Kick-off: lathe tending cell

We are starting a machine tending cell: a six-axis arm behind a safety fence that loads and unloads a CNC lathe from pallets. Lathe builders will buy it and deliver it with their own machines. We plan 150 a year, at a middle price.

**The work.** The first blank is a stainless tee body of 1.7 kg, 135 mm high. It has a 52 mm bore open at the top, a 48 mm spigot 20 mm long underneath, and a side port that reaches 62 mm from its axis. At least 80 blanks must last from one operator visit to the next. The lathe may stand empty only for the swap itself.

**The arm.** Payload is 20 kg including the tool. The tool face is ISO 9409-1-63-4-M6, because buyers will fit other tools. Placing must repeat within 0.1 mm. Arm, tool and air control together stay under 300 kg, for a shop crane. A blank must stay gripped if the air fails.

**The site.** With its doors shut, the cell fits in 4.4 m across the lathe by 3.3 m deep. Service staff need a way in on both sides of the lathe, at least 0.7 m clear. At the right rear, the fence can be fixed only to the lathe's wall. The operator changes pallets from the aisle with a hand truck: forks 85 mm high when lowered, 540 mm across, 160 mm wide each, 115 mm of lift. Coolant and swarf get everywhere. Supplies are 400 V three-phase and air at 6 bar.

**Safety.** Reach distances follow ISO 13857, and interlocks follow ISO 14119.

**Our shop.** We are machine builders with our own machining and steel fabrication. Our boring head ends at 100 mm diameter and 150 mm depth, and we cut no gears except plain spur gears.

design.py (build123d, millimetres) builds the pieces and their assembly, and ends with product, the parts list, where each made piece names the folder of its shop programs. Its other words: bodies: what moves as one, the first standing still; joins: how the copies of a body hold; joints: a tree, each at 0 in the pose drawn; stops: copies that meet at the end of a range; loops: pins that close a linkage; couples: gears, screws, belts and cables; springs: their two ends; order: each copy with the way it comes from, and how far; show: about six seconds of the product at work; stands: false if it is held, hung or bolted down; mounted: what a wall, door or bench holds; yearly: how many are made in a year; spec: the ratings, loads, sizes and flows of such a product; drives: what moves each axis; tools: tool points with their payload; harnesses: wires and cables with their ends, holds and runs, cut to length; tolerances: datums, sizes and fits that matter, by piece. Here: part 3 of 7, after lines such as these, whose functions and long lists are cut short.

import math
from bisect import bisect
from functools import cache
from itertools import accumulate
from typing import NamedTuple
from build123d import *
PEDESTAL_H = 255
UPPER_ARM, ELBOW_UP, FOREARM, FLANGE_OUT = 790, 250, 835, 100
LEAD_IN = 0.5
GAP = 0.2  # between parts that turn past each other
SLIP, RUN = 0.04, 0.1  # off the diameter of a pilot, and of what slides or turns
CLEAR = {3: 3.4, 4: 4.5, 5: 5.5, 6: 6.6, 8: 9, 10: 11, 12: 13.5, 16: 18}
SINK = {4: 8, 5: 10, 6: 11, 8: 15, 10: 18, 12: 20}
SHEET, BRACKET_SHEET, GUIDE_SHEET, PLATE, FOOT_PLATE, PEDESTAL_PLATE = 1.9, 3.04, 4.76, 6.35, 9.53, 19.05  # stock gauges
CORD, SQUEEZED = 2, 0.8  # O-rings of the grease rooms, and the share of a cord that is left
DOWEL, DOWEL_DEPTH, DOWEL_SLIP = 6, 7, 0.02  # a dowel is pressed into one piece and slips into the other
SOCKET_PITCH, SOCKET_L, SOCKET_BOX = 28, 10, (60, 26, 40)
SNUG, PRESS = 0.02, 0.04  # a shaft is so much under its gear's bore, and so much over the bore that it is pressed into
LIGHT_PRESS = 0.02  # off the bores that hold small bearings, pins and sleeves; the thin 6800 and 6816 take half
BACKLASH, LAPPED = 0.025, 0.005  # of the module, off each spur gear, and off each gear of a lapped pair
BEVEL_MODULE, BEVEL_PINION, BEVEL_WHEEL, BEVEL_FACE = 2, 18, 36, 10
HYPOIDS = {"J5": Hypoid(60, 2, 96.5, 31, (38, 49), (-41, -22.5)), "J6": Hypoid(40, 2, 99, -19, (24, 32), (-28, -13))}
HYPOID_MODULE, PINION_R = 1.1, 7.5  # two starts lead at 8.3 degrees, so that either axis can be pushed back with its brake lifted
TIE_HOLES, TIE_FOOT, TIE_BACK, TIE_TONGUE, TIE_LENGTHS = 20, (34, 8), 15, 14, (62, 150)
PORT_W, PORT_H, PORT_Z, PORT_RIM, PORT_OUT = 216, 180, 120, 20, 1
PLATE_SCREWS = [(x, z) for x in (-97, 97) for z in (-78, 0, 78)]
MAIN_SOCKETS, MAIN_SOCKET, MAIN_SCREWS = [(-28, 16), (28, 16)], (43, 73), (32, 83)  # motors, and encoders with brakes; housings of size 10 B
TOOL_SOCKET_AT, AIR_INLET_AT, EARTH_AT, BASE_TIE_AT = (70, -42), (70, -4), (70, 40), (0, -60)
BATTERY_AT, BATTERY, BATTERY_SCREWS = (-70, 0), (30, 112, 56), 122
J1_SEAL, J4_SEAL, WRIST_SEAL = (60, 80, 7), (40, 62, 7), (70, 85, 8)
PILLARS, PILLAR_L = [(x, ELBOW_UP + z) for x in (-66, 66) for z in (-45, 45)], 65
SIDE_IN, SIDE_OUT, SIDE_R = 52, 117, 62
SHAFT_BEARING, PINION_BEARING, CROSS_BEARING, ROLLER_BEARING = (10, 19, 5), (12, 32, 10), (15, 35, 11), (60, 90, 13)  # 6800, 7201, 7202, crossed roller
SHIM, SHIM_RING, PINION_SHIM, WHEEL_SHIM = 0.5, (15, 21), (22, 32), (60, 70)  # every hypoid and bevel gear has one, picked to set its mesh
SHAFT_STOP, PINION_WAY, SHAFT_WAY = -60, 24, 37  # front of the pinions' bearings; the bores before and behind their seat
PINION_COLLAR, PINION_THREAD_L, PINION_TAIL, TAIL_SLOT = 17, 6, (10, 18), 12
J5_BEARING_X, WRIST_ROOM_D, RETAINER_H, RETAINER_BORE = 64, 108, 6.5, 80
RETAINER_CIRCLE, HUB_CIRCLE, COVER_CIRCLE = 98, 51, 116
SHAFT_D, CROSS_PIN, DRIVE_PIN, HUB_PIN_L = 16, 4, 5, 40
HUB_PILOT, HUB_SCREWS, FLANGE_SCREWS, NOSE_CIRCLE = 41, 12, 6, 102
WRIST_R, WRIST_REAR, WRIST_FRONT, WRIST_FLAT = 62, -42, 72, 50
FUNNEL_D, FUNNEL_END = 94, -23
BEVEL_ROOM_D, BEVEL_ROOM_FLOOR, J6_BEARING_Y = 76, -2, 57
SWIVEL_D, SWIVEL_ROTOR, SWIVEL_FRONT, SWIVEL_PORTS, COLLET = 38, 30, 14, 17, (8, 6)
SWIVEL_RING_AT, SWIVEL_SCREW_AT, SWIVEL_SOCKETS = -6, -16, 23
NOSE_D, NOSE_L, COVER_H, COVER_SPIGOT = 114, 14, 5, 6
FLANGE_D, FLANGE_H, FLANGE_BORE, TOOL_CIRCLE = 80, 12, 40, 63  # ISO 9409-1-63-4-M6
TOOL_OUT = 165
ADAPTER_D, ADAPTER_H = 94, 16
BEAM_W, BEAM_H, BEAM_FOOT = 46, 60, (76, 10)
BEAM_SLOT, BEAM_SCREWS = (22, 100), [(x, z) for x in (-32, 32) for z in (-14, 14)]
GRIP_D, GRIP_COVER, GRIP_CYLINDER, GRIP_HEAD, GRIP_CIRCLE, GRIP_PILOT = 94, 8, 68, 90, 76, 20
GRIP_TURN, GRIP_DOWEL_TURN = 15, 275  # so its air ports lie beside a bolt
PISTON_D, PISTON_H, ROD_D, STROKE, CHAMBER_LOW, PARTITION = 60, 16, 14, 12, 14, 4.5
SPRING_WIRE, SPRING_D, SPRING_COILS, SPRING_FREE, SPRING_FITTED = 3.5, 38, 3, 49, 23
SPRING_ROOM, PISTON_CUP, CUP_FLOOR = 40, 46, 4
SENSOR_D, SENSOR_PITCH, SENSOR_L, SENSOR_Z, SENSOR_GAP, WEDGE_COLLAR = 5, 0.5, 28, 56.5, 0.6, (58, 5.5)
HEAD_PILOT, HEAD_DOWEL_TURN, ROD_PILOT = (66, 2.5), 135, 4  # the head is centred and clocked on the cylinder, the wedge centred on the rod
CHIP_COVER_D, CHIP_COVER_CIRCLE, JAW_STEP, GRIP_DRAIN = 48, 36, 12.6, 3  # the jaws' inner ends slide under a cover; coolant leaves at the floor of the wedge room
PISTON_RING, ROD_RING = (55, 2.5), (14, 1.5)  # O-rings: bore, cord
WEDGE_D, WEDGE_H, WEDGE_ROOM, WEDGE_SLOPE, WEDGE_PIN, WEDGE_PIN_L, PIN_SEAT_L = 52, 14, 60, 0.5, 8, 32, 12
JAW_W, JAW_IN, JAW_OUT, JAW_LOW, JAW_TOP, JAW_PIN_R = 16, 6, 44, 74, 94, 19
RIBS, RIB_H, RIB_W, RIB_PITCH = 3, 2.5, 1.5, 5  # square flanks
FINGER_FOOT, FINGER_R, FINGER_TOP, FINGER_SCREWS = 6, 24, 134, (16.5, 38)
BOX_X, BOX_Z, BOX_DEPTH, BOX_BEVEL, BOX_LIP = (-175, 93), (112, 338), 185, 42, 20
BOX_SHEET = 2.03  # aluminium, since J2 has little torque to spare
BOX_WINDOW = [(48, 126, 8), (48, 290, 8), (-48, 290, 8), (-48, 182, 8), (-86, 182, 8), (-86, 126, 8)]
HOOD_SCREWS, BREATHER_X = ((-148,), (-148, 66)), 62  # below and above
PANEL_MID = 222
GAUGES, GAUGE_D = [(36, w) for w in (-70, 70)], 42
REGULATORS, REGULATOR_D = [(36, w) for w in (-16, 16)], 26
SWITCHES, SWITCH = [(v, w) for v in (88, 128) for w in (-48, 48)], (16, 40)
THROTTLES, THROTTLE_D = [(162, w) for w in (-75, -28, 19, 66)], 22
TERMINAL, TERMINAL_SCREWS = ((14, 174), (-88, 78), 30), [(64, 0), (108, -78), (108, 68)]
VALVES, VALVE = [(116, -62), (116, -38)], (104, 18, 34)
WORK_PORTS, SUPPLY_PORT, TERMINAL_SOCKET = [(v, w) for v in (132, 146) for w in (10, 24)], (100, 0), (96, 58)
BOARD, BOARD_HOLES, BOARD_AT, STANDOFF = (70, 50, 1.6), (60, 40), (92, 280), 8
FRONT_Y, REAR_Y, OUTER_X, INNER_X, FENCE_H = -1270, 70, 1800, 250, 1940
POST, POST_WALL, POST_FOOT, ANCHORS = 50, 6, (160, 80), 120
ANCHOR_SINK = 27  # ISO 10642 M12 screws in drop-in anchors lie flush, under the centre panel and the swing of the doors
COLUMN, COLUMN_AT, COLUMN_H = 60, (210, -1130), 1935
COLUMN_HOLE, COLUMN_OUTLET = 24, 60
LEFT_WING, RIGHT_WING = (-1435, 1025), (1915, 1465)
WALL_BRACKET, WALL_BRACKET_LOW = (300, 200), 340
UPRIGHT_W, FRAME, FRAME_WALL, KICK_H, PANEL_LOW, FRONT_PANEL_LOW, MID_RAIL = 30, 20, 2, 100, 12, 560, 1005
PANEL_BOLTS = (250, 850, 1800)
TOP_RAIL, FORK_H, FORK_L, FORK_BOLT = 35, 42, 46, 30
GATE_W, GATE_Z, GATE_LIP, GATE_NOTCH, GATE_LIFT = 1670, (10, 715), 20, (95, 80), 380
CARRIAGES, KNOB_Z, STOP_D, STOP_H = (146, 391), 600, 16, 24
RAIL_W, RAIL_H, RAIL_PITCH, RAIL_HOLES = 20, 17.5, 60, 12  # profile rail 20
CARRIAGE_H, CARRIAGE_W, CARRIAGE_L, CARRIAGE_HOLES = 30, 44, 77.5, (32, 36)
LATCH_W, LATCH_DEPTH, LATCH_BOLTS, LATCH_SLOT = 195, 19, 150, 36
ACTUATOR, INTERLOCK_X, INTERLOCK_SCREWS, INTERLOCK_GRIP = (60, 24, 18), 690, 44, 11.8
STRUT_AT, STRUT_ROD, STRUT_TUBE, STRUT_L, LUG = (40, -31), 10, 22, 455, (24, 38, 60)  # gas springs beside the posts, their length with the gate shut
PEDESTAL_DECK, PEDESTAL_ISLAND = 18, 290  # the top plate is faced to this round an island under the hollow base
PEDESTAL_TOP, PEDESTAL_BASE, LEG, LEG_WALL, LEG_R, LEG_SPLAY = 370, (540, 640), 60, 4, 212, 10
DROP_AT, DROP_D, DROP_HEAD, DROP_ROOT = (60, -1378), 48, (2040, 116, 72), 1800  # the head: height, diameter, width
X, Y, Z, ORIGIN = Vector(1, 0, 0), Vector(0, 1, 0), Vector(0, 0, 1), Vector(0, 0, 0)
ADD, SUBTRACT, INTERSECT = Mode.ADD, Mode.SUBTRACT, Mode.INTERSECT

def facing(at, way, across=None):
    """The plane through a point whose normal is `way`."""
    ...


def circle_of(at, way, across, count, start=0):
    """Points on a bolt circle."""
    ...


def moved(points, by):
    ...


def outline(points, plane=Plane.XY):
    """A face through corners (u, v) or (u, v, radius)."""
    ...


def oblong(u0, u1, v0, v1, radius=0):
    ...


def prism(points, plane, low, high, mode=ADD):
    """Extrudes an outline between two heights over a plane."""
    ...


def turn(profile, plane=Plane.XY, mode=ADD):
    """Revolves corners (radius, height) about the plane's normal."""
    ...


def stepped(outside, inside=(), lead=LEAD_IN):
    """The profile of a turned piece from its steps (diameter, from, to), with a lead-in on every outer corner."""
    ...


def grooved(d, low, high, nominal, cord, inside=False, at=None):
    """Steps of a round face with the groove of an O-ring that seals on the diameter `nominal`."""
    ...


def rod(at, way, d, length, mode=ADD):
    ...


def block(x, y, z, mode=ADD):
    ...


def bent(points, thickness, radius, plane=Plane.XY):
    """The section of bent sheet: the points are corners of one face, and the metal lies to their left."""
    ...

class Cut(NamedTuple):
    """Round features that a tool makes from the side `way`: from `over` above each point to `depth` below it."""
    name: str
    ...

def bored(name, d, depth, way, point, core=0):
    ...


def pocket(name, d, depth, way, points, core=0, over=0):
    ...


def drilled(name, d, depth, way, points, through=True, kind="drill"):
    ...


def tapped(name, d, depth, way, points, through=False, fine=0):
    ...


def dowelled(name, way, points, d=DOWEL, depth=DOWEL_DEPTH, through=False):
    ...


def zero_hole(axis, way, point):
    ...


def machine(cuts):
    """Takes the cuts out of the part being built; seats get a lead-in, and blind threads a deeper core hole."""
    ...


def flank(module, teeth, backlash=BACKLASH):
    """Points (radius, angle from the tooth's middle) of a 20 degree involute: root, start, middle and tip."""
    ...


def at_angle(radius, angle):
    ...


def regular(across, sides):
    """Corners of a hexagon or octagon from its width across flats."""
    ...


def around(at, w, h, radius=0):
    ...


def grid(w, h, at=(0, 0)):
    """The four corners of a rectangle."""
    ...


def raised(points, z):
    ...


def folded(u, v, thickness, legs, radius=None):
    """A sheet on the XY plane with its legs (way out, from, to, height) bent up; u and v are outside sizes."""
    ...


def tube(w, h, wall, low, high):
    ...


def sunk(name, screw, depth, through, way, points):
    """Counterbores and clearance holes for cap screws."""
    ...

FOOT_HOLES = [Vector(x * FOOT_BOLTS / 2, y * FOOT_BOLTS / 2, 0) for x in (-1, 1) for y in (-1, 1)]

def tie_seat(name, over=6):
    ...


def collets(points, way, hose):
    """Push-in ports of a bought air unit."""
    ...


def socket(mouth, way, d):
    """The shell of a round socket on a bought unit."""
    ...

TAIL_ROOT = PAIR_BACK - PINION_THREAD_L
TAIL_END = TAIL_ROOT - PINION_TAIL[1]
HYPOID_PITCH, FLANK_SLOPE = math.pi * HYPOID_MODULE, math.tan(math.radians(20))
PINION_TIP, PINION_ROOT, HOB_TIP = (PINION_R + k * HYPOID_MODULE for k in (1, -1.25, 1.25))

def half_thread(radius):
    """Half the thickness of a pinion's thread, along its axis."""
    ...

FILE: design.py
def hypoid_lead(h):
    """The pinion above the axis is left-handed, the one below it right-handed."""
    return math.copysign(h.starts * HYPOID_PITCH, -h.z)


def make_hypoid_pinion(h):
    """Its x points at the wheel."""
    (far, near), lead, shank = (y - SHAFT_STOP for y in h.thread), hypoid_lead(h), PINION_BEARING[0]
    root, end = TAIL_ROOT - SHAFT_STOP, TAIL_END - SHAFT_STOP
    with BuildPart() as groove:
        half = [(r, HYPOID_PITCH / 2 - half_thread(r)) for r in (PINION_ROOT, PINION_TIP + GAP)]
        sweep(outline([*half, *((r, -z) for r, z in half[::-1])], Plane.XZ), Edge.make_helix(abs(lead), abs(lead), PINION_R, lefthand=lead < 0), is_frenet=True)
    with BuildPart() as pinion:
        turn(stepped([(PINION_TAIL[0] - SNUG, end, root), (shank, root, 0), (PINION_COLLAR, 0, 3), (shank, 3, far), (2 * PINION_TIP, far, near)]))
        for k in range(math.floor(h.thread[0] / HYPOID_PITCH) - h.starts - 1, math.ceil(h.thread[1] / HYPOID_PITCH) + 1):
            add(Pos(0, 0, (k + 0.5) * HYPOID_PITCH - SHAFT_STOP) * groove.part, mode=SUBTRACT)
        block((-shank, shank), (-(CROSS_PIN + SNUG) / 2, (CROSS_PIN + SNUG) / 2), (end, end + TAIL_SLOT), SUBTRACT)
    return pinion.part


def hypoid_flank(h, radius, depth, side):
    """The point of a wheel's flank at a radius and a depth under the pinion's axis: the furthest that the thread reaches as the two roll."""
    reach, turns = math.sqrt(HOB_TIP ** 2 - depth ** 2), []
    for aside in (reach * k / 40 for k in range(-40, 41) if abs(h.z) + reach * k / 40 < radius):
        angle = math.asin((abs(h.z) + aside) / radius)
        along = radius * math.cos(angle) - h.starts * HYPOID_MODULE / 2 * math.atan2(aside, depth)
        thick = half_thread(math.hypot(aside, depth)) + 2 * LAPPED * HYPOID_MODULE
        turns.append(side * angle + (side * along + thick) / (HYPOID_MODULE * h.teeth / 2))
    return at_angle(radius, math.pi - math.copysign(1, h.z) * side * max(turns)) + Z * (h.x - depth)


def hypoid_teeth(h):
    """Cuts the gaps into the ring of the wheel that is being built."""
    radii, sections = [h.ring[0] - GAP + (h.ring[1] - h.ring[0] + 2 * GAP) * k / 6 for k in range(7)], []
    for depth in (PINION_R + k * HYPOID_MODULE for k in (-1.1, -0.35, 0.4, 1.15)):
        left, right = ([hypoid_flank(h, r, depth, side) for r in radii] for side in (-1, 1))
        sections.append(Wire([Edge.make_spline(left), Edge.make_line(left[-1], right[-1]), Edge.make_spline(right[::-1]), Edge.make_line(right[0], left[0])]))
    gap = Solid.make_loft(sections)
    add([Rot(0, 0, 360 * k / h.teeth) * gap for k in range(h.teeth)], mode=SUBTRACT)


# Along the J5 axis, from the wrist's centre
HUB_IN, HUB_END = WRIST_FLAT - 3, J5_BEARING_X + ROLLER_BEARING[2]
RING_WEB, CROSS_OUTER, CROSS_SEAT = HUB_END + 5, HUB_END - 2, CROSS_BEARING[1] - LIGHT_PRESS
J5_TIPS, J6_TIPS = (h.x - PINION_R + HYPOID_MODULE for h in HYPOIDS.values())
TOOTH_ROOM = 2.25 * HYPOID_MODULE + GAP
HUB = stepped([(HUB_PILOT - SLIP, HUB_IN, WRIST_FLAT), (WRIST_SEAL[0], WRIST_FLAT, J5_BEARING_X), (ROLLER_BEARING[0], J5_BEARING_X, HUB_END - GAP)],
              [(CROSS_SEAT, HUB_IN, HUB_IN + CROSS_BEARING[2]), (30, HUB_IN + CROSS_BEARING[2], CROSS_OUTER - CROSS_BEARING[2]),
               (CROSS_SEAT, CROSS_OUTER - CROSS_BEARING[2], HUB_END - GAP)])
# A pin carries the torque of J5 from the wheel through the hub into the housing; the wheel's pilot centres it, so it takes the pin in a radial slot
HUB_PIN_TURN, PIN_SLOT, PIN_SLOT_W = 90, 0.4, DRIVE_PIN + DOWEL_SLIP
HUB_HOLES, HUB_PINS = circle_of(ORIGIN, Z, HUB_CIRCLE, HUB_SCREWS, 180 / HUB_SCREWS), circle_of(ORIGIN, Z, HUB_CIRCLE, 1, HUB_PIN_TURN)


def hub_holes(top, depth):
    return drilled("hub screws", CLEAR[4], depth, Z, moved(HUB_HOLES, Z * top))


HUB_CUTS = [hub_holes(HUB_END, HUB_END - WRIST_FLAT), dowelled("drive pin", Z, moved(HUB_PINS, Z * HUB_END), DRIVE_PIN - LIGHT_PRESS, HUB_END - WRIST_FLAT, True)]
SHANK_FLAT, SHANK_END = 5.5, J6_TIPS - 4
# The cross shaft's bearings are a matched pair, back to back; a shim is picked so that it and the spacer equal the measured web of the hub within 0.005
CROSS_WEB = CROSS_OUTER - HUB_IN - 2 * CROSS_BEARING[2]
CROSS_SPACER = CROSS_WEB - SHIM


def make_j5_hub():
    with BuildPart() as hub:
        turn(HUB)
        machine(HUB_CUTS)
    return hub.part


def make_j5_wheel():
    h, shim, rim = HYPOIDS["J5"], HUB_END + SHIM, HUB_END + RETAINER_H + 0.5
    with BuildPart() as wheel:
        turn(stepped([(CROSS_SEAT - SLIP, CROSS_OUTER + GAP, HUB_END), (WHEEL_SHIM[0] - SLIP, HUB_END, shim), (WHEEL_SHIM[1], shim, shim + 1), (RETAINER_BORE - 2, shim + 1, rim), (2 * h.ring[1], rim, J5_TIPS)],
                     [(30, CROSS_OUTER + GAP, RING_WEB), (2 * HYPOIDS["J6"].ring[1] + 3, RING_WEB, J5_TIPS - TOOTH_ROOM), (2 * h.ring[0], J5_TIPS - TOOTH_ROOM, J5_TIPS)], 0))
        machine([hub_holes(RING_WEB, RING_WEB - HUB_END)])
        with BuildSketch(Plane.XY.offset(HUB_END)), PolarLocations(HUB_CIRCLE / 2, 1, HUB_PIN_TURN):
            SlotCenterToCenter(PIN_SLOT, PIN_SLOT_W)
        extrude(amount=RING_WEB - HUB_END, mode=SUBTRACT)
        hypoid_teeth(h)
    return wheel.part


def make_j6_wheel():
    h, shank, rim = HYPOIDS["J6"], CROSS_BEARING[0], RING_WEB + 4.5
    with BuildPart() as wheel:
        turn(stepped([(SHIM_RING[1], CROSS_OUTER + SHIM, rim), (2 * h.ring[1], rim, J6_TIPS)], [(shank, CROSS_OUTER + SHIM, SHANK_END + 0.5), (CLEAR[6], SHANK_END + 0.5, J6_TIPS)], 0))
        turn(oblong(SHIM_RING[1] / 2, h.ring[0], J6_TIPS - TOOTH_ROOM, J6_TIPS), mode=SUBTRACT)
        block((SHANK_FLAT, shank / 2 + 0.5), (-5.5, 5.5), (CROSS_OUTER + 2, SHANK_END + 0.5))
        hypoid_teeth(h)
    return wheel.part


def bevel(teeth, mate, hub, phase):
    """A straight bevel gear with its apex at the origin; `hub` closes its profile from the heel to the toe's height."""
    cone, length = math.atan2(teeth, mate), BEVEL_MODULE * math.hypot(teeth, mate) / 2
    pitch, out = Vector(math.sin(cone), 0, math.cos(cone)) * length, Vector(math.cos(cone), 0, -math.sin(cone))
    tip, heel, toe = pitch + out * BEVEL_MODULE, pitch - out * 2 * BEVEL_MODULE, 1 - BEVEL_FACE / length
    turn([(p.X, p.Z) for p in (heel * toe, tip * toe, tip, heel)] + [(hub[0][0], heel.Z), *hub, (hub[-1][0], heel.Z * toe)])
    spur = teeth / math.cos(cone)
    side = [at_angle(r, math.pi / spur - a) - X * BEVEL_MODULE * spur / 2 for r, a in flank(BEVEL_MODULE, spur, LAPPED)]
    side.append(side[-1] + (side[-1] - side[-2]) / 2)
    sections = []
    for size in (toe - 0.05, 1.05):
        left, right = ([(pitch + out * p.X + Y * p.Y * way) * size for p in side] for way in (1, -1))
        lines = [(left[0], right[0]), (left[-1], right[-1]), *(ends for run in (left, right) for ends in (run[:2], run[-2:]))]
        sections.append(Wire([*(Edge.make_three_point_arc(*run[1:4]) for run in (left, right)), *(Edge.make_line(a, b) for a, b in lines if a != b)]))
    cutter = Solid.make_loft(sections, True)
    add([Rot(0, 0, 360 * (k + phase) / teeth) * cutter for k in range(teeth)], mode=SUBTRACT)


SHANK_THREAD = [tapped("end of the shank", 6, 16, Z, [Z * SHANK_END])]
WHEEL_END = J6_BEARING_Y + ROLLER_BEARING[2] - 6
WHEEL_THREADS = [tapped("flange screws", 4, 10, Z, circle_of(Z * (WHEEL_END - GAP), Z, HUB_CIRCLE, FLANGE_SCREWS))]
FLANGE_PIN_TURN, PIN_SLOT_DEPTH = 180 / FLANGE_SCREWS, DOWEL_DEPTH + 1  # the bearing centres wheel and flange, so the pin that carries the torque of J6 lies in a radial slot
FLANGE_PINS = circle_of(Z * WHEEL_END, Z, HUB_CIRCLE, 1, FLANGE_PIN_TURN)


def make_bevel_pinion():
    shank = CROSS_BEARING[0] / 2
    with BuildPart() as pinion:
        bevel(BEVEL_PINION, BEVEL_WHEEL, [(SHIM_RING[1] / 2, HUB_IN - SHIM), (shank, HUB_IN - SHIM), (shank, SHANK_END), (0, SHANK_END)], 0.5)
        block((SHANK_FLAT, shank), (-shank, shank), (CROSS_OUTER + 1, SHANK_END), SUBTRACT)
        machine(SHANK_THREAD)
    return pinion.part

def make_bevel_wheel():
    journal = ROLLER_BEARING[0] / 2
    with BuildPart() as wheel:
        bevel(BEVEL_WHEEL, BEVEL_PINION, [(journal + 4, J6_BEARING_Y - SHIM), (journal, J6_BEARING_Y - SHIM), (journal, WHEEL_END - GAP), (FLANGE_BORE / 2, WHEEL_END - GAP)], 0)
        machine([*WHEEL_THREADS, dowelled("drive pin", Z, FLANGE_PINS, DRIVE_PIN)])
    return wheel.part


RETAINER, RETAINER_SINK = stepped([(WRIST_ROOM_D - RUN, 0, RETAINER_H)], [(RETAINER_BORE, 0, RETAINER_H)], 0.3), 2.4
RETAINER_CUTS = sunk("retainer screws", 4, RETAINER_SINK, RETAINER_H, Z, circle_of(Z * RETAINER_H, Z, RETAINER_CIRCLE, 8, 45 / 2))


def make_j5_retainer():
    with BuildPart() as ring:
        turn(RETAINER)
        machine(RETAINER_CUTS)
    return ring.part


COVER = stepped([*grooved(WRIST_ROOM_D - 2 * RUN, -COVER_SPIGOT, 0, WRIST_ROOM_D, CORD), (2 * SIDE_R, 0, COVER_H)], lead=0.82)
WRIST_INLET = tapped("grease inlet", 6, COVER_H + COVER_SPIGOT, Z, [Z * COVER_H], True)
COVER_CUTS = [drilled("cover screws", CLEAR[4], COVER_H, Z, circle_of(Z * COVER_H, Z, COVER_CIRCLE, 6)), WRIST_INLET]


def make_wrist_cover():
    with BuildPart() as cover:
        turn(COVER)
        machine(COVER_CUTS)
    return cover.part


# Along the J6 axis, from the wrist's centre
J6_CLAMP = J6_BEARING_Y + ROLLER_BEARING[2]
NOSE_END = WRIST_FRONT + NOSE_L
HOUSING = [(FUNNEL_D / 2, WRIST_REAR, 8), (WRIST_R, WRIST_REAR, 10), (WRIST_R, WRIST_FRONT, 5), (ROLLER_BEARING[1] / 2 + LEAD_IN, WRIST_FRONT), (ROLLER_BEARING[1] / 2, WRIST_FRONT - LEAD_IN),
           (ROLLER_BEARING[1] / 2, J6_BEARING_Y), (BEVEL_ROOM_D / 2, J6_BEARING_Y), (BEVEL_ROOM_D / 2, BEVEL_ROOM_FLOOR), (SWIVEL_D / 2, BEVEL_ROOM_FLOOR),
           (SWIVEL_D / 2, FUNNEL_END + LEAD_IN), (SWIVEL_D / 2 + LEAD_IN, FUNNEL_END), (SWIVEL_D / 2 + 4, FUNNEL_END)]
NOSE_HOLES, HOUSING_PINS = circle_of(Z * WRIST_FRONT, Z, NOSE_CIRCLE, 6, 30), circle_of(X * WRIST_FLAT, X, HUB_CIRCLE, 1, HUB_PIN_TURN + 90)
HOUSING_CUTS = [
    Cut("flat toward the side arm", "plane", 150, 0, X, [Vector(WRIST_FLAT, 0, 15)], WRIST_R - WRIST_FLAT), bored("seat of the J5 hub", HUB_PILOT, 25, X, X * WRIST_FLAT),
    tapped("hub screws", 4, 9.5, X, circle_of(X * WRIST_FLAT, X, HUB_CIRCLE, HUB_SCREWS, 180 / HUB_SCREWS)), tapped("nose screws", 4, 9, Z, NOSE_HOLES),
    dowelled("drive pin", X, HOUSING_PINS, DRIVE_PIN + DOWEL_SLIP, WRIST_FLAT - RING_WEB + HUB_PIN_L + 0.5),
    *tie_seat("wrist", FUNNEL_END - WRIST_REAR)]
# From the side away from the arm
WRIST_OUTLET = tapped("grease outlet", 6, WRIST_R - BEVEL_ROOM_D / 2 + 1, -X, [(-WRIST_R, 0, 30)], True)
SWIVEL_SCREW = tapped("set screw of the swivel", 6, 32, -X, [(-SWIVEL_D / 2 - 31, 0, SWIVEL_SCREW_AT)], True)
HOUSING_HOLES = [drilled("way to the set screw", CLEAR[6], WRIST_R + SWIVEL_SCREW.points[0].X, -X, [(-WRIST_R, 0, SWIVEL_SCREW_AT)], False), SWIVEL_SCREW, WRIST_OUTLET,
                 zero_hole("J5", -Y, (0, -WRIST_R, 40))]
# The nose ring stands off the housing and bears on the J6 bearing; sealant fills the gap
NOSE = [(ROLLER_BEARING[1] / 2 - LEAD_IN, J6_CLAMP), ((ROLLER_BEARING[1] - SLIP) / 2, J6_CLAMP + LEAD_IN), ((ROLLER_BEARING[1] - SLIP) / 2, WRIST_FRONT + GAP), (NOSE_D / 2, WRIST_FRONT + GAP),
        (NOSE_D / 2, NOSE_END, 6), (WRIST_SEAL[1] / 2 + LEAD_IN, NOSE_END), (WRIST_SEAL[1] / 2, NOSE_END - LEAD_IN), (WRIST_SEAL[1] / 2, NOSE_END - WRIST_SEAL[2]),
        (40, NOSE_END - WRIST_SEAL[2]), (40, J6_CLAMP)]
NOSE_SINK, FLANGE_SINK = 5, 4.5
NOSE_CUTS = sunk("nose screws", 4, NOSE_SINK, NOSE_L, Z, moved(NOSE_HOLES, Z * NOSE_L))
FLANGE_RING_AT, FLANGE_PILOT = WHEEL_END + 5, FLANGE_OUT - 8
FLANGE = stepped([(ROLLER_BEARING[0], WHEEL_END, J6_CLAMP), (WRIST_SEAL[0], J6_CLAMP, FLANGE_OUT - FLANGE_H), (FLANGE_D, FLANGE_OUT - FLANGE_H, FLANGE_OUT)],
                 [*grooved(SWIVEL_ROTOR + 2 * RUN, WHEEL_END, FLANGE_PILOT, SWIVEL_ROTOR, CORD, True, FLANGE_RING_AT), (FLANGE_BORE, FLANGE_PILOT, FLANGE_OUT)], 0.82)
FLANGE_HOLES, TOOL_HOLES, TOOL_DOWEL = circle_of(Z * FLANGE_OUT, Z, HUB_CIRCLE, FLANGE_SCREWS), circle_of(ORIGIN, Z, TOOL_CIRCLE, 4, 45), -Y * TOOL_CIRCLE / 2
FLANGE_CUTS = [*sunk("flange screws", 4, FLANGE_SINK, FLANGE_OUT - WHEEL_END, Z, FLANGE_HOLES), tapped("tool screws", 6, 8, Z, moved(TOOL_HOLES, Z * FLANGE_OUT)),
               dowelled("tool dowel", Z, [TOOL_DOWEL + Z * FLANGE_OUT])]


def make_wrist_housing():
    with BuildPart() as housing:
        turn(HOUSING)
        machine(HOUSING_CUTS + HOUSING_HOLES)
    return housing.part


def make_nose_ring():
    with BuildPart() as nose:
        turn(NOSE)
        machine(NOSE_CUTS)
    return nose.part


def make_tool_flange():
    with BuildPart() as flange:
        turn(FLANGE)
        machine(FLANGE_CUTS)
        with BuildSketch(Plane.XY.offset(WHEEL_END)), PolarLocations(HUB_CIRCLE / 2, 1, FLANGE_PIN_TURN):
            SlotCenterToCenter(PIN_SLOT, PIN_SLOT_W)
        extrude(amount=PIN_SLOT_DEPTH, mode=SUBTRACT)
    return flange.part


SLIP_RING_IN, *SWIVEL_IN = circle_of(Z * (FUNNEL_END - 2), Z, SWIVEL_PORTS, 5, 180)
SWIVEL_OUT = circle_of(Z * (FLANGE_OUT + ADAPTER_H), Z, SWIVEL_PORTS, 4, 45)
SENSOR_SOCKETS = circle_of(Z * (FLANGE_OUT + ADAPTER_H + COLLET[1]), Z, SWIVEL_SOCKETS, 2, -90)  # the slip ring brings out the upper and the lower sensor
SLIP_RING_SOCKET = SLIP_RING_IN - Z * COLLET[1]


def make_swivel_stator():
    with BuildPart() as stator:
        turn(stepped([(SWIVEL_D + 4, FUNNEL_END - 2, FUNNEL_END), *grooved(SWIVEL_D - RUN, FUNNEL_END, BEVEL_ROOM_FLOOR, SWIVEL_D, CORD, at=SWIVEL_RING_AT),
                      (SWIVEL_D - 1, BEVEL_ROOM_FLOOR, SWIVEL_FRONT)], lead=0))
        rod(Z * SWIVEL_FRONT, -Z, 24 + RUN, 28, SUBTRACT)
        collets(SWIVEL_IN, -Z, 4)
        socket(SLIP_RING_SOCKET, -Z, 5)
    return stator.part


def make_swivel_rotor():
    with BuildPart() as rotor:
        turn(stepped([(24, SWIVEL_FRONT - 27, SWIVEL_FRONT + GAP), (SWIVEL_ROTOR, SWIVEL_FRONT + GAP, FLANGE_OUT + ADAPTER_H)]))
        collets(SWIVEL_OUT, Z, 4)
        for mouth in SENSOR_SOCKETS:
            socket(mouth, Z, 5)
    return rotor.part


# ======== Cable brackets and connector plate ========
@cache
def make_cable_bracket(length):
    width, front = TIE_FOOT
    with BuildPart() as bracket:
        folded((-width / 2, width / 2), (-TIE_BACK, front), BRACKET_SHEET, [(-Y, -TIE_TONGUE / 2, TIE_TONGUE / 2, length - 3)])
        prism(oblong(-TIE_TONGUE / 2 - 4, TIE_TONGUE / 2 + 4, length - 6, length, 2), Plane.XZ, TIE_BACK - BRACKET_SHEET, TIE_BACK)
        machine([drilled("bracket screws", CLEAR[5], BRACKET_SHEET, -Z, [X * side * TIE_HOLES / 2 for side in (-1, 1)])])
    return bracket.part


def pair(at, pitch):
    """Two points, one above the other."""
    return [(at[0], at[1] + side * pitch / 2) for side in (-1, 1)]


MAIN_HOLES, BATTERY_HOLES = [p for at in MAIN_SOCKETS for p in grid(*MAIN_SCREWS, at)], pair(BATTERY_AT, BATTERY_SCREWS)
BASE_TIE_HOLES = [(BASE_TIE_AT[0] + side * TIE_HOLES / 2, BASE_TIE_AT[1]) for side in (-1, 1)]
INSERT = (MAIN_SOCKET[0] - 8, MAIN_SOCKET[1] - 8)
SOCKET_FLANGE = 5
CONNECTOR_PLATE_CUTS = [tapped("socket screws", 4, PLATE, -Z, raised(MAIN_HOLES + BATTERY_HOLES, 0), True),
                        tapped("bracket and earth screws", 5, PLATE, -Z, raised([*BASE_TIE_HOLES, EARTH_AT], 0), True)]


def make_connector_plate():
    with BuildPart() as plate:
        prism(around((0, 0), PORT_W, PORT_H, 6), Plane.XY, 0, PLATE)
        for at, (w, h, *_) in [*((at, INSERT) for at in MAIN_SOCKETS), (BATTERY_AT, BATTERY)]:
            prism(around(at, w + 1, h + 1, 2), Plane.XY, 0, PLATE, SUBTRACT)
        machine([drilled("plate screws", CLEAR[6], PLATE, -Z, raised(PLATE_SCREWS, 0)),
                 drilled("bulkheads", 16.4, PLATE, -Z, raised([TOOL_SOCKET_AT, AIR_INLET_AT], 0)), *CONNECTOR_PLATE_CUTS])
    return plate.part


@cache
def make_main_socket():
    """A bulkhead housing with its insert; z = 0 is the plate's outer face."""
    with BuildPart() as housing:
        prism(around((0, 0), MAIN_SOCKET[0], MAIN_SCREWS[1] + 10, 4), Plane.XY, 0, SOCKET_FLANGE)
        prism(around((0, 0), *MAIN_SOCKET, 4), Plane.XY, 0, 26)
        prism(around((0, 0), *INSERT, 2), Plane.XY, -SOCKET_L, 0)
        prism(around((0, 0), *INSERT, 2), Plane.XY, 12, 26, SUBTRACT)
        machine([drilled("screws", CLEAR[4], SOCKET_FLANGE, -Z, raised(grid(*MAIN_SCREWS), 0))])
    return housing.part


def make_battery_case():
    w, h, depth = BATTERY
    with BuildPart() as case:
        prism(around((0, 0), w + 6, BATTERY_SCREWS + 10, 4), Plane.XY, 0, SOCKET_FLANGE)
        prism(around((0, 0), w, h, 3), Plane.XY, -depth, SOCKET_FLANGE + 3)
        machine([drilled("screws", CLEAR[4], SOCKET_FLANGE, -Z, raised(pair((0, 0), BATTERY_SCREWS), 0))])
    return case.part


BULKHEAD_L = 16


@cache
def make_bulkhead(bore):
    """A socket or air union with a fine thread of 16 through the plate."""
    with BuildPart() as bulkhead:
        turn(stepped([(16, -BULKHEAD_L, 0), (19, 0, 18)]))
        prism(regular(21, 6), Plane.XY, 0, 5)
        for mouth, way in ((-BULKHEAD_L, Z), (18, -Z)):
            rod(Z * mouth, way, bore, 12, SUBTRACT)
        rod(-Z * BULKHEAD_L, Z, 4, BULKHEAD_L + 18, SUBTRACT)
    return bulkhead.part


# ======== Double gripper ========
ADAPTER_SINK = 6.5
ADAPTER = stepped([(FLANGE_BORE - SLIP, -5, 0), (ADAPTER_D, 0, ADAPTER_H)], [(SWIVEL_ROTOR + RUN, -5, ADAPTER_H)])
SET_SCREW_AT = Vector(0, ADAPTER_D / 2, ADAPTER_H / 2)
BEAM_DOWELS = [(x, 0) for x in (-32, 32)]
ADAPTER_CUTS = [*sunk("tool screws", 6, ADAPTER_SINK, ADAPTER_H, Z, moved(TOOL_HOLES, Z * ADAPTER_H)), drilled("dowel", 6.1, ADAPTER_H, Z, [TOOL_DOWEL + Z * ADAPTER_H]),
                tapped("beam screws", 5, 12, Z, raised(BEAM_SCREWS, ADAPTER_H)), dowelled("beam dowels", Z, raised(BEAM_DOWELS, ADAPTER_H)),
                tapped("set screw", 6, (ADAPTER_D - SWIVEL_ROTOR) / 2 + 1, Y, [SET_SCREW_AT], True)]


def make_tool_adapter():
    with BuildPart() as adapter:
        turn(ADAPTER)
        machine(ADAPTER_CUTS)
    return adapter.part


# The beam counts from the tool flange, with y along J6
FOOT_END = ADAPTER_H + BEAM_FOOT[1]
# A gripper is built and leak-tested on the bench; two long bolts from its head hold it on a pilot and a dowel
GRIP_SEATS = {side: Pos(0, TOOL_OUT, 0) * Rot(0, turn_over, 0) * Pos(0, 0, BEAM_H / 2) * Rot(0, 0, GRIP_TURN) for side, turn_over in (("upper", 0), ("lower", 180))}
GRIP_BOLTS, GRIP_DOWEL = circle_of(ORIGIN, Z, GRIP_CIRCLE, 2, 90 - GRIP_TURN), circle_of(ORIGIN, Z, GRIP_CIRCLE, 1, GRIP_DOWEL_TURN)
BEAM_HOLES = [drilled(name, d, BEAM_FOOT[1], -Y, [(x, ADAPTER_H, z) for x, z in points]) for name, d, points in (("beam screws", CLEAR[5], BEAM_SCREWS), ("dowels", 6.1, BEAM_DOWELS))]
BEAM_CUTS = BEAM_HOLES + [cut for way, place in zip((Z, -Z), GRIP_SEATS.values()) for cut in (
    bored("pilot of the gripper", GRIP_PILOT, 3, way, place.position), tapped("gripper bolts", 6, 14, way, [(place * Pos(p)).position for p in GRIP_BOLTS]),
    dowelled("dowel of the gripper", way, [(place * Pos(p)).position for p in GRIP_DOWEL]))]


def beam_plan():
    slot, slot_end = BEAM_SLOT
    half = [(slot / 2, slot_end, slot / 2 - 0.1), (slot / 2, ADAPTER_H), (BEAM_FOOT[0] / 2, ADAPTER_H), (BEAM_FOOT[0] / 2, FOOT_END, 1),
            (BEAM_W / 2, FOOT_END, 4), (BEAM_W / 2, TOOL_OUT + GRIP_D / 2, BEAM_W / 2 - 0.1)]
    return half + [(-x, *rest) for x, *rest in half[::-1]]


def make_gripper_beam():
    with BuildPart() as beam:
        prism(beam_plan(), Plane.XY, -BEAM_H / 2, BEAM_H / 2)
        machine(BEAM_CUTS)
    return beam.part


CHAMBER_TOP = CHAMBER_LOW + PISTON_H + STROKE
PISTON_LOW, WEDGE_TOP = CHAMBER_TOP - PISTON_H, JAW_LOW - 1
WEDGE_LOW = WEDGE_TOP - WEDGE_H
SPRING_SEAT = CHAMBER_TOP - SPRING_FITTED
CUP_LOW = SPRING_SEAT - CUP_FLOOR
BOLT_SINK, HEAD_SINK = 11, 9.5
JAW_TURNS = [angle - GRIP_TURN for angle in (60, 180, 300)]
TIE_RODS = circle_of(ORIGIN, Z, GRIP_CIRCLE, 3, -GRIP_TURN)
HEAD_DOWEL, CHIP_COVER_HOLES = circle_of(Z * GRIP_CYLINDER, Z, GRIP_CIRCLE, 1, HEAD_DOWEL_TURN), circle_of(Z * GRIP_HEAD, Z, CHIP_COVER_CIRCLE, 3, -GRIP_TURN)
AIR_PORTS = [Vector(0, 1 - GRIP_D / 2, z) for z in (CHAMBER_LOW + 2, CHAMBER_TOP - 2)]
SENSOR_AT = Vector(0, 0.5 - GRIP_D / 2, SENSOR_Z)
GRIPPER_COVER = stepped([(GRIP_PILOT - SLIP, -2.5, 0), (GRIP_D, 0, GRIP_COVER), *grooved(PISTON_D - RUN, GRIP_COVER, CHAMBER_LOW, PISTON_D, PISTON_RING[1])], lead=0)
GRIPPER_COVER_CUTS = [pocket("room for the piston's cup", PISTON_CUP + 1, CHAMBER_LOW - CUP_LOW + STROKE + 0.5, Z, [Z * CHAMBER_LOW]),
                      drilled("gripper bolts", CLEAR[6], GRIP_COVER, Z, moved(GRIP_BOLTS, Z * GRIP_COVER)), tapped("tie screws", 5, GRIP_COVER, Z, moved(TIE_RODS, Z * GRIP_COVER), True),
                      dowelled("dowel", Z, moved(GRIP_DOWEL, Z * GRIP_COVER), DOWEL + DOWEL_SLIP, GRIP_COVER, True)]
WEDGE_FLOOR, PILOT_TOP = CHAMBER_TOP + PARTITION, GRIP_CYLINDER + HEAD_PILOT[1]
CYLINDER = stepped([(GRIP_D, GRIP_COVER, GRIP_CYLINDER), (HEAD_PILOT[0] - SLIP, GRIP_CYLINDER, PILOT_TOP)],
                   [(PISTON_D, GRIP_COVER, CHAMBER_TOP), *grooved(ROD_D + RUN, CHAMBER_TOP, WEDGE_FLOOR, *ROD_RING, True), (WEDGE_ROOM, WEDGE_FLOOR, PILOT_TOP)], 0.8)
CYLINDER_DRAINS = [drilled("drain", GRIP_DRAIN, (GRIP_D - WEDGE_ROOM) / 2 + 0.5, way, [way * GRIP_D / 2 + Z * (WEDGE_FLOOR + GRIP_DRAIN / 2 + GAP)]) for way in (X, -X)]
CYLINDER_CUTS = [*(drilled(name, CLEAR[d], GRIP_CYLINDER - GRIP_COVER, Z, moved(points, Z * GRIP_CYLINDER)) for name, d, points in (("tie screws", 5, TIE_RODS), ("gripper bolts", 6, GRIP_BOLTS))),
                 dowelled("dowel of the head", Z, HEAD_DOWEL), pocket("spot faces of the ports", 12, 0, -Y, AIR_PORTS, over=2), drilled("air passages", 2.5, (GRIP_D - PISTON_D) / 2, -Y, AIR_PORTS), tapped("air ports", 5, 6, -Y, AIR_PORTS),
                 pocket("spot face of the sensor", 10, 0, -Y, [SENSOR_AT], over=2), tapped("sensor", SENSOR_D, (GRIP_D - WEDGE_ROOM) / 2, -Y, [SENSOR_AT], True, SENSOR_PITCH)]
PISTON = stepped([(PISTON_CUP, CUP_LOW, PISTON_LOW), (PISTON_D - 5, PISTON_LOW, PISTON_LOW + 2.5), *grooved(PISTON_D - RUN, PISTON_LOW + 2.5, CHAMBER_TOP - 2.5, PISTON_D, PISTON_RING[1]),
                  (PISTON_D - 5, CHAMBER_TOP - 2.5, CHAMBER_TOP), (ROD_D, CHAMBER_TOP, WEDGE_LOW + ROD_PILOT)], lead=1)
PISTON_CUTS = [pocket("room for the spring", SPRING_ROOM, SPRING_FITTED, Z, [Z * CHAMBER_TOP])._replace(boss=ROD_D + 1)]
ROD_THREAD, ROD_SEAT = tapped("wedge screw", 6, 17, Z, [Z * (WEDGE_LOW + ROD_PILOT)]), dowelled("seat of the rod", -Z, [Z * WEDGE_LOW], ROD_D + SNUG, ROD_PILOT)
WEDGE = [(max(r, CLEAR[6] / 2), z) for r, z in stepped([(WEDGE_COLLAR[0], WEDGE_LOW, WEDGE_LOW + WEDGE_COLLAR[1]), (WEDGE_D, WEDGE_LOW + WEDGE_COLLAR[1], WEDGE_TOP)], lead=0.3)]
PIN_WAY = Vector(WEDGE_SLOPE, 0, 1).normalized()


def on_pin(z):
    """The point at a height on the slanted pin of the jaw on x."""
    return Vector(JAW_PIN_R + WEDGE_SLOPE * (z - JAW_LOW), 0, z)


PIN_SEAT = WEDGE_PIN - 0.03  # an undersize reamer, for a press fit on the m6 pin
PIN_FOOT = on_pin(WEDGE_TOP) - PIN_WAY * PIN_SEAT_L  # the blind seat stops the pin
WEDGE_CUTS = [dowelled("slanted pin", PIN_WAY.rotate(Axis.Z, a), [on_pin(WEDGE_TOP).rotate(Axis.Z, a)], PIN_SEAT, PIN_SEAT_L)._replace(over=3) for a in JAW_TURNS]
GRIPPER_HEAD = stepped([(GRIP_D, GRIP_CYLINDER, GRIP_HEAD)], [(HEAD_PILOT[0], GRIP_CYLINDER, PILOT_TOP + 0.5), (WEDGE_ROOM, PILOT_TOP + 0.5, JAW_LOW + 0.5), (12, JAW_LOW + 0.5, GRIP_HEAD)], 0.8)
GRIPPER_HEAD_CUTS = [cut for name, d, sink, points in (("tie screws", 5, HEAD_SINK, TIE_RODS), ("gripper bolts", 6, BOLT_SINK, GRIP_BOLTS))
                     for cut in sunk(name, d, sink, GRIP_HEAD - GRIP_CYLINDER, Z, moved(points, Z * GRIP_HEAD))]
GRIPPER_HEAD_CUTS += [tapped("chip cover screws", 3, 8, Z, CHIP_COVER_HOLES),
                      dowelled("dowel", Z, moved(HEAD_DOWEL, Z * (GRIP_HEAD - GRIP_CYLINDER)), DOWEL + DOWEL_SLIP, GRIP_HEAD - GRIP_CYLINDER, True)]
RIB_LOWS = [JAW_LOW + 1.5 + k * RIB_PITCH for k in range(RIBS)]
FINGER_HOLES = [X * r for r in FINGER_SCREWS]
JAW_CUTS = [tapped("finger screws", 5, 8, Z, moved(FINGER_HOLES, Z * JAW_TOP))]
JAW_PIN_CUT = drilled("slanted pin", WEDGE_PIN + RUN, 27, PIN_WAY, [on_pin(JAW_TOP + 2)])
FINGER_CUTS = [pocket("counterbore", SINK[5], FINGER_TOP - JAW_TOP - FINGER_FOOT, Z, [FINGER_HOLES[0] + Z * FINGER_TOP]),
               drilled("finger screws", CLEAR[5], FINGER_FOOT, -Z, moved(FINGER_HOLES, Z * JAW_TOP))]


@cache
def make_gripper_cover():
    with BuildPart() as cover:
        turn(GRIPPER_COVER)
        machine(GRIPPER_COVER_CUTS)
    return cover.part


@cache
def make_gripper_cylinder():
    with BuildPart() as cylinder:
        turn(CYLINDER)
        machine(CYLINDER_CUTS + CYLINDER_DRAINS)
    return cylinder.part


@cache
def make_piston():
    with BuildPart() as piston:
        turn(PISTON)
        machine([ROD_THREAD, *PISTON_CUTS])
    return piston.part


@cache
def make_grip_spring():
    with BuildPart() as spring:
        turn(oblong(SPRING_D / 2 - SPRING_WIRE, SPRING_D / 2, 0, SPRING_FITTED))
    return spring.part


@cache
def make_sensor():
    """Its sensing face is z = 0."""
    with BuildPart() as sensor:
        turn(stepped([(SENSOR_D, 0, SENSOR_L)], lead=0.3))
    return sensor.part


@cache
def make_wedge():
    with BuildPart() as wedge:
        turn(WEDGE)
        machine([ROD_SEAT, *WEDGE_CUTS])
    return wedge.part


@cache
def make_gripper_head():
    with BuildPart() as head:
        turn(GRIPPER_HEAD)
        for width, low, height in [(JAW_W + RUN, JAW_LOW, GRIP_HEAD - JAW_LOW), *((JAW_W + 2 * RIB_W + 2 * RUN, z - RUN / 2, RIB_H + RUN) for z in RIB_LOWS)]:
            with BuildSketch(Plane.XY.offset(low)):
                with PolarLocations(GRIP_D / 2, len(JAW_TURNS), JAW_TURNS[0]):
                    SlotCenterToCenter(GRIP_D, width)
            extrude(amount=height, mode=SUBTRACT)
        machine(GRIPPER_HEAD_CUTS)
    return head.part


@cache
def make_jaw():
    with BuildPart() as jaw:
        block((JAW_IN, JAW_OUT), (-JAW_W / 2, JAW_W / 2), (JAW_LOW + RUN / 2, JAW_TOP))
        for z in RIB_LOWS:
            block((JAW_IN, JAW_OUT), (-JAW_W / 2 - RIB_W, JAW_W / 2 + RIB_W), (z, z + RIB_H))
        block((0, JAW_STEP), (-JAW_W, JAW_W), (GRIP_HEAD - GAP, JAW_TOP), SUBTRACT)
        machine([*JAW_CUTS, JAW_PIN_CUT])
    return jaw.part


@cache
def make_chip_cover():
    """It shuts the head's centre hole, and the gap that opens behind each jaw."""
    with BuildPart() as cover:
        with BuildSketch():
            Circle(CHIP_COVER_D / 2)
            with PolarLocations(JAW_STEP - GAP, len(JAW_TURNS), JAW_TURNS[0]):
                Rectangle(CHIP_COVER_D / 2, JAW_W + 2 * GAP, align=(Align.MIN, Align.CENTER), mode=SUBTRACT)
        extrude(amount=SHEET)
        machine([drilled("chip cover screws", CLEAR[3], SHEET, -Z, moved(CHIP_COVER_HOLES, -Z * GRIP_HEAD))])
    return cover.part


def finger_plan():
    """The foot, and the post whose outer face lies on the circle of the gripped bore."""
    foot = outline(oblong(JAW_IN, JAW_OUT, -JAW_W / 2, JAW_W / 2, 1))
    return foot, (foot & Face(Wire.make_circle(FINGER_R))).face()


@cache
def make_finger():
    with BuildPart() as finger:
        for face, height in zip(finger_plan(), (FINGER_FOOT, FINGER_TOP - JAW_TOP)):
            extrude(Pos(0, 0, JAW_TOP) * face, height, dir=Z)
        machine(FINGER_CUTS)
    return finger.part


FITTING_H = 16.7


@cache
def make_fitting():
    with BuildPart() as fitting:
        turn(stepped([(5, -4, 0), (9.8, 0, 14.5), (8, 14.5, FITTING_H)]))
        prism(regular(10, 6), Plane.XY, 0, 4)
        turn(stepped([(2.5, -4, 2), (4 + GAP, 2, FITTING_H)], lead=0), mode=SUBTRACT)
    return fitting.part


# ======== Valve box: x and y are the elbow's x and z, and z runs back from the front wall ========
BOX_IN = (BOX_Z[0] + BOX_SHEET, BOX_Z[1] - BOX_SHEET)
PANEL = Plane((BOX_X[0] + BOX_SHEET, PANEL_MID, 0), x_dir=Z, z_dir=-X)
BOARD_WALL = Plane((BOX_X[1], BOARD_AT[1], BOARD_AT[0]), x_dir=Z, z_dir=-X)
HOOD_HOLES = [(Vector(x, y, 12), way) for y, way, row in zip(BOX_Z, (-Y, Y), HOOD_SCREWS) for x in row]
BREATHER = facing((BREATHER_X, BOX_Z[1] - BOX_BEVEL / 2, BOX_DEPTH - BOX_BEVEL / 2), Y + Z)
CLINCH_HOLE, STANDOFF_D = 5.4, 4.2


def on_plane(plane, points, z=0):
    return [plane.from_local_coords(p) for p in raised(points, z)]


def make_box_chassis():
    low, high = BOX_IN
    rear, bend = BOX_DEPTH - BOX_SHEET - 0.3, 2 * BOX_SHEET
    side = [(low + 0.3, bend + 3, 1), (high - 0.3, bend + 3, 1), (high - 0.3, rear - BOX_BEVEL + 1, 4), (high - BOX_BEVEL + 0.7, rear, 4), (low + 0.3, rear, 4)]
    with BuildPart() as chassis:
        folded(BOX_X, BOX_IN, BOX_SHEET, [*((way, low + bend + 2, high - bend - 2, 12) for way in (X, -X)), *((way, BOX_X[0] + 10, BOX_X[1] - 10, BOX_LIP) for way in (Y, -Y))])
        for x in (BOX_X[0], BOX_X[1] - BOX_SHEET):
            prism(side, Plane.YZ, x, x + BOX_SHEET)
        prism(BOX_WINDOW, Plane.XY, 0, BOX_SHEET, SUBTRACT)
        for at in SWITCHES:
            prism(around(at, SWITCH[0] + 1, SWITCH[1] + 1, 2), PANEL, 0, BOX_SHEET, SUBTRACT)
        controls = ((GAUGES, GAUGE_D + 1), (REGULATORS, REGULATOR_D + 1), (THROTTLES, THROTTLE_D + 1), (TERMINAL_SCREWS, CLEAR[4]))
        machine([drilled("pillar screws", CLEAR[8], BOX_SHEET, -Z, raised(PILLARS, 0)), drilled("standoffs", STANDOFF_D, BOX_SHEET, X, on_plane(BOARD_WALL, grid(*BOARD_HOLES))),
                 *(drilled("controls", d, BOX_SHEET, X, on_plane(PANEL, points)) for points, d in controls),
                 *(drilled("clinch nuts", CLINCH_HOLE, BOX_SHEET, way, [at - way * BOX_SHEET]) for at, way in HOOD_HOLES)])
    return chassis.part


def make_edge_trim():
    """A rubber channel round the window through which the cables enter."""
    window, lip = outline(BOX_WINDOW), 1.2
    grown = lambda by, z: Pos(0, 0, z) * Face(window.outer_wire().offset_2d(by))
    with BuildPart() as trim:
        for z in (-lip, BOX_SHEET):
            extrude(grown(2, z), lip, dir=Z)
        extrude(window, BOX_SHEET, dir=Z)
        extrude(grown(-lip, -lip), BOX_SHEET + 2 * lip, dir=Z, mode=SUBTRACT)
    return trim.part


def make_box_hood():
    low, high = BOX_Z
    with BuildPart() as hood:
        section = [(high, 0), (high, BOX_DEPTH - BOX_BEVEL), (high - BOX_BEVEL, BOX_DEPTH), (low, BOX_DEPTH), (low, 0)]
        extrude(bent(section, BOX_SHEET, BOX_SHEET, Plane.YZ.offset(BOX_X[0])), BOX_X[1] - BOX_X[0], dir=X)
        machine([*(drilled("hood screws", CLEAR[4], BOX_SHEET, way, [at]) for at, way in HOOD_HOLES), drilled("breather", 16.4, BOX_SHEET + 1, BREATHER.z_dir, [BREATHER.origin])])
    return hood.part


PILLAR_THREAD = [tapped("box screw", 8, 14, Z, [Z * PILLAR_L])]
TERMINAL_THREADS = [tapped("panel screws", 4, 9, Z, raised(TERMINAL_SCREWS, 0))]


@cache
def make_pillar():
    with BuildPart() as pillar:
        prism(regular(17, 6), Plane.XY, 0, PILLAR_L)
        turn(stepped([(8, -14, 1)]))
        machine(PILLAR_THREAD)
    return pillar.part


@cache
def make_clinch_nut():
    with BuildPart() as nut:
        turn(stepped([(CLINCH_HOLE, -0.9, 0), (7.9, 0, 2)], [(4, -0.9, 2)], 0))
    return nut.part


def make_breather():
    with BuildPart() as breather:
        turn([(4, -11), (8, -11), (8, 0), (10, 0), (10, 16, 4), (0, 16), (0, 12), (4, 12)])
        prism(regular(24, 6), Plane.XY, 0, 7)
    return breather.part


def make_terminal_block():
    back, up, depth = TERMINAL
    with BuildPart() as terminal:
        prism(oblong(*back, *up, 3), Plane.XY, -depth, 0)
        collets(raised(WORK_PORTS, -depth), -Z, 4)
        collets(raised([SUPPLY_PORT], -depth), -Z, 6)
        socket(Vector(*TERMINAL_SOCKET, -depth - SOCKET_L), -Z, 15)
        machine(TERMINAL_THREADS)
    return terminal.part


@cache
def make_valve():
    """The spool's body between its two coils."""
    length, width, height = VALVE
    with BuildPart() as valve:
        prism(around((0, 0), length / 2, width, 1), Plane.XY, -height, 0)
        prism(around((0, 0), length, width - 2, 2), Plane.XY, 4 - height, -4)
    return valve.part


@cache
def make_knob(d, height):
    """What shows of a gauge, regulator or throttle."""
    with BuildPart() as knob:
        turn([(0, 0), (d / 2, 0), (d / 2, SHEET + height, 2), (0, SHEET + height)])
    return knob.part


@cache
def make_pressure_switch():
    with BuildPart() as switch:
        prism(around((0, 0), *SWITCH, 2), Plane.XY, 0, SHEET + 3)
    return switch.part


def make_valve_board():
    length, width, thickness = BOARD
    with BuildPart() as board:
        prism(around((0, 0), length, width), Plane.XY, 0, thickness)
        machine([drilled("screws", 3.2, thickness, -Z, raised(grid(*BOARD_HOLES), 0))])
    return board.part


# ======== Pedestal ========
LEG_RISE = PEDESTAL_H - PEDESTAL_PLATE - PEDESTAL_DECK
LEG_L = LEG_RISE / math.cos(math.radians(LEG_SPLAY))
PEDESTAL_DRAINS = circle_of(ORIGIN, Z, PEDESTAL_ISLAND - 60, 4)
PEDESTAL_TOP_CUTS = [tapped("foot bolts", 16, PEDESTAL_PLATE, -Z, FOOT_HOLES, True), drilled("drains", CLEAR[6], PEDESTAL_PLATE, -Z, PEDESTAL_DRAINS)]


def make_pedestal_base():
    w, h = PEDESTAL_BASE
    with BuildPart() as plate:
        prism(around((0, 0), w, h, 20), Plane.XY, 0, PEDESTAL_PLATE)
        machine([drilled("anchors", 22, PEDESTAL_PLATE, -Z, raised(grid(w - 70, h - 70), 0))])
    return plate.part


def make_pedestal_top():
    with BuildPart() as plate:
        prism(around((0, 0), PEDESTAL_TOP, PEDESTAL_TOP, 12), Plane.XY, 0, PEDESTAL_DECK)
        rod(ORIGIN, Z, PEDESTAL_ISLAND, PEDESTAL_PLATE)
        machine(PEDESTAL_TOP_CUTS)
    return plate.part


@cache
def make_pedestal_leg():
    slope = -math.tan(math.radians(LEG_SPLAY)) * LEG
    with BuildPart() as leg:
        tube(LEG, LEG, LEG_WALL, -LEG_L - LEG, LEG)
        prism([(-LEG, -slope - LEG_L), (LEG, slope - LEG_L), (LEG, slope), (-LEG, -slope)], Plane.XZ, -LEG, LEG, INTERSECT)
    return leg.part


# ======== Posts; heights count from the floor ========
RAIL_LOW, RAIL_TOP = CARRIAGES[0] - CARRIAGE_L / 2, CARRIAGES[1] + CARRIAGE_L / 2 + GATE_LIFT
RAIL_SCREWS = [(RAIL_LOW + RAIL_TOP) / 2 + RAIL_PITCH * (k - (RAIL_HOLES - 1) / 2) for k in range(RAIL_HOLES)]
GATE_STOPS = (RAIL_LOW - STOP_D / 2, RAIL_TOP + STOP_D / 2)


def in_wall(name, d, way, heights, size=POST):
    return tapped(name, d, POST_WALL, way, [way * size / 2 + Z * z for z in heights], True)


FRONT_POST_CUTS = [*(in_wall("panel screws", 6, way, PANEL_BOLTS) for way in (X, -X, Y)), in_wall("rail screws", 5, -Y, RAIL_SCREWS), in_wall("gate stops", 6, -Y, GATE_STOPS)]
REAR_POST_CUTS = [in_wall("panel screws", 6, -Y, PANEL_BOLTS)]
DROP_SCREWS = (DROP_ROOT - 45, DROP_ROOT - 85)
COLUMN_CUTS = [in_wall("screws of the drop arm", 6, -Y, DROP_SCREWS, COLUMN), drilled("cable way", COLUMN_HOLE, POST_WALL + 1, -Y, [(0, -COLUMN / 2, DROP_ROOT)]),
               drilled("cable way", COLUMN_HOLE, POST_WALL + 1, Y, [(0, COLUMN / 2, COLUMN_OUTLET)])]
POST_CAP_CUTS = [tapped("fork screw", 8, FOOT_PLATE, -Z, [ORIGIN], True)]

POST_FOOT_CUTS = [tapped("gas spring", 8, FOOT_PLATE, -Z, [(side * STRUT_AT[0], STRUT_AT[1], 0) for side in (-1, 1)], True),
                  drilled("anchors", CLEAR[12], FOOT_PLATE, Z, [(side * ANCHORS / 2, 0, FOOT_PLATE) for side in (-1, 1)])._replace(countersink=ANCHOR_SINK)]


def post(size, low, high, cuts):
    with BuildPart() as piece:
        tube(size, size, POST_WALL, low, high)
        machine(cuts)
    return piece.part


@cache
def make_front_post():
    return post(POST, FOOT_PLATE, FENCE_H, FRONT_POST_CUTS)


@cache
def make_rear_post():
    return post(POST, FOOT_PLATE, FENCE_H, REAR_POST_CUTS)


def make_hanging_post():
    return post(POST, WALL_BRACKET_LOW, FENCE_H, [])


def make_column():
    return post(COLUMN, FOOT_PLATE, COLUMN_H, COLUMN_CUTS)


@cache
def make_post_foot():
    with BuildPart() as foot:
        with BuildSketch():
            SlotOverall(*POST_FOOT)
        extrude(amount=FOOT_PLATE)
        machine(POST_FOOT_CUTS)
    return foot.part


@cache
def make_post_cap():
    with BuildPart() as cap:
        prism(around((0, 0), POST, POST, 1.5 * POST_WALL), Plane.XY, 0, FOOT_PLATE)
        machine(POST_CAP_CUTS)
    return cap.part


@cache
def make_tube_plug(size):
    inside = size - 2 * POST_WALL
    with BuildPart() as plug:
        prism(around((0, 0), size, size, 1.5 * POST_WALL), Plane.XY, 0, 5)
        chamfer(plug.edges().group_by(Axis.Z)[-1], 2)
        tube(inside, inside, POST_WALL / 3, -17, 0)
    return plug.part


def make_grommet():
    with BuildPart() as grommet:
        turn(stepped([(COLUMN_HOLE + 2, -POST_WALL - 2, -POST_WALL), (COLUMN_HOLE, -POST_WALL, 0), (COLUMN_HOLE + 6, 0, 2.5)], [(10, -POST_WALL - 2, 2.5)], 0.4))
    return grommet.part


FORK_W, SLEEVE_L = TOP_RAIL + 2 * (BRACKET_SHEET + GAP), TOP_RAIL - 2 * FRAME_WALL - RUN


@cache
def make_fork():
    with BuildPart() as fork:
        folded((-FORK_L / 2, FORK_L / 2), (-FORK_W / 2, FORK_W / 2), BRACKET_SHEET, [(way, -FORK_L / 2, FORK_L / 2, FORK_H) for way in (Y, -Y)])
        fillet(fork.edges().filter_by(Axis.Y).group_by(Axis.Z)[-1], 10)
        machine([drilled("fork screw", CLEAR[8], BRACKET_SHEET, -Z, [ORIGIN]), drilled("rail bolt", CLEAR[8], FORK_W, Y, [(0, FORK_W / 2, FORK_BOLT)])])
    return fork.part


SIDES = {"left": -1, "right": 1}
WINGS = {"left": (Vector(LEFT_WING), Vector(-OUTER_X, REAR_Y)), "right": (Vector(OUTER_X, REAR_Y), Vector(RIGHT_WING))}  # hinge post, closing post
SPANS = {side: (end - start).length for side, (start, end) in WINGS.items()}


def top_rail_cuts(side):
    return [drilled("rail bolts", CLEAR[8], TOP_RAIL, X, [(TOP_RAIL / 2, 0, z) for z in (0, SPANS[side])])]


def make_top_rail(side):
    with BuildPart() as rail:
        tube(TOP_RAIL, TOP_RAIL, FRAME_WALL, -TOP_RAIL / 2, SPANS[side] + TOP_RAIL / 2)
        machine(top_rail_cuts(side))
    return rail.part


def make_wall_bracket():
    (width, height), half = WALL_BRACKET, POST / 2
    hat = [(width / 2, half), (half + 1, half), (half + 1, -half), (-half - 1, -half), (-half - 1, half), (-width / 2, half)]
    with BuildPart() as bracket:
        extrude(bent(hat, BRACKET_SHEET, BRACKET_SHEET), height, dir=Z)
        machine([drilled("screws into the lathe", CLEAR[8], BRACKET_SHEET, Y, [(side * (width / 2 - 35), half, height * (k + 0.5) / 5) for side in (-1, 1) for k in range(5)])])
    return bracket.part


# ======== Panels and doors: x along the panel, the mesh on its +y side ========
SIDE_W, FRONT_W, CENTRE_W = REAR_Y - FRONT_Y - POST, OUTER_X - INNER_X - POST, 2 * INNER_X - POST
TOP_Z, LOW_RAIL, KICK_Z = FENCE_H - FRAME / 2, FRONT_PANEL_LOW + FRAME / 2, PANEL_LOW + KICK_H / 2
MESH_LOW = PANEL_LOW + KICK_H - FRAME / 2
INTERLOCK_HOLES = [side * INTERLOCK_X + k * INTERLOCK_SCREWS / 2 for side in (-1, 1) for k in (-1, 1)]
LATCH_SLEEVE = (5.3, 8, LATCH_DEPTH - BRACKET_SHEET + FRAME - FRAME_WALL)
RIVET_NUT_D, RIVET_NUT_HEAD = 6, 1


def upright_cuts(low):
    """A screw goes in through the wide hole, and clamps only the wall that lies on the post."""
    holes = [(UPRIGHT_W / 2, 0, z) for z in PANEL_BOLTS if z > low]
    return [drilled("panel screws", 7, UPRIGHT_W, X, holes), drilled("ways for their heads", SINK[6], FRAME_WALL + 1, X, holes)]
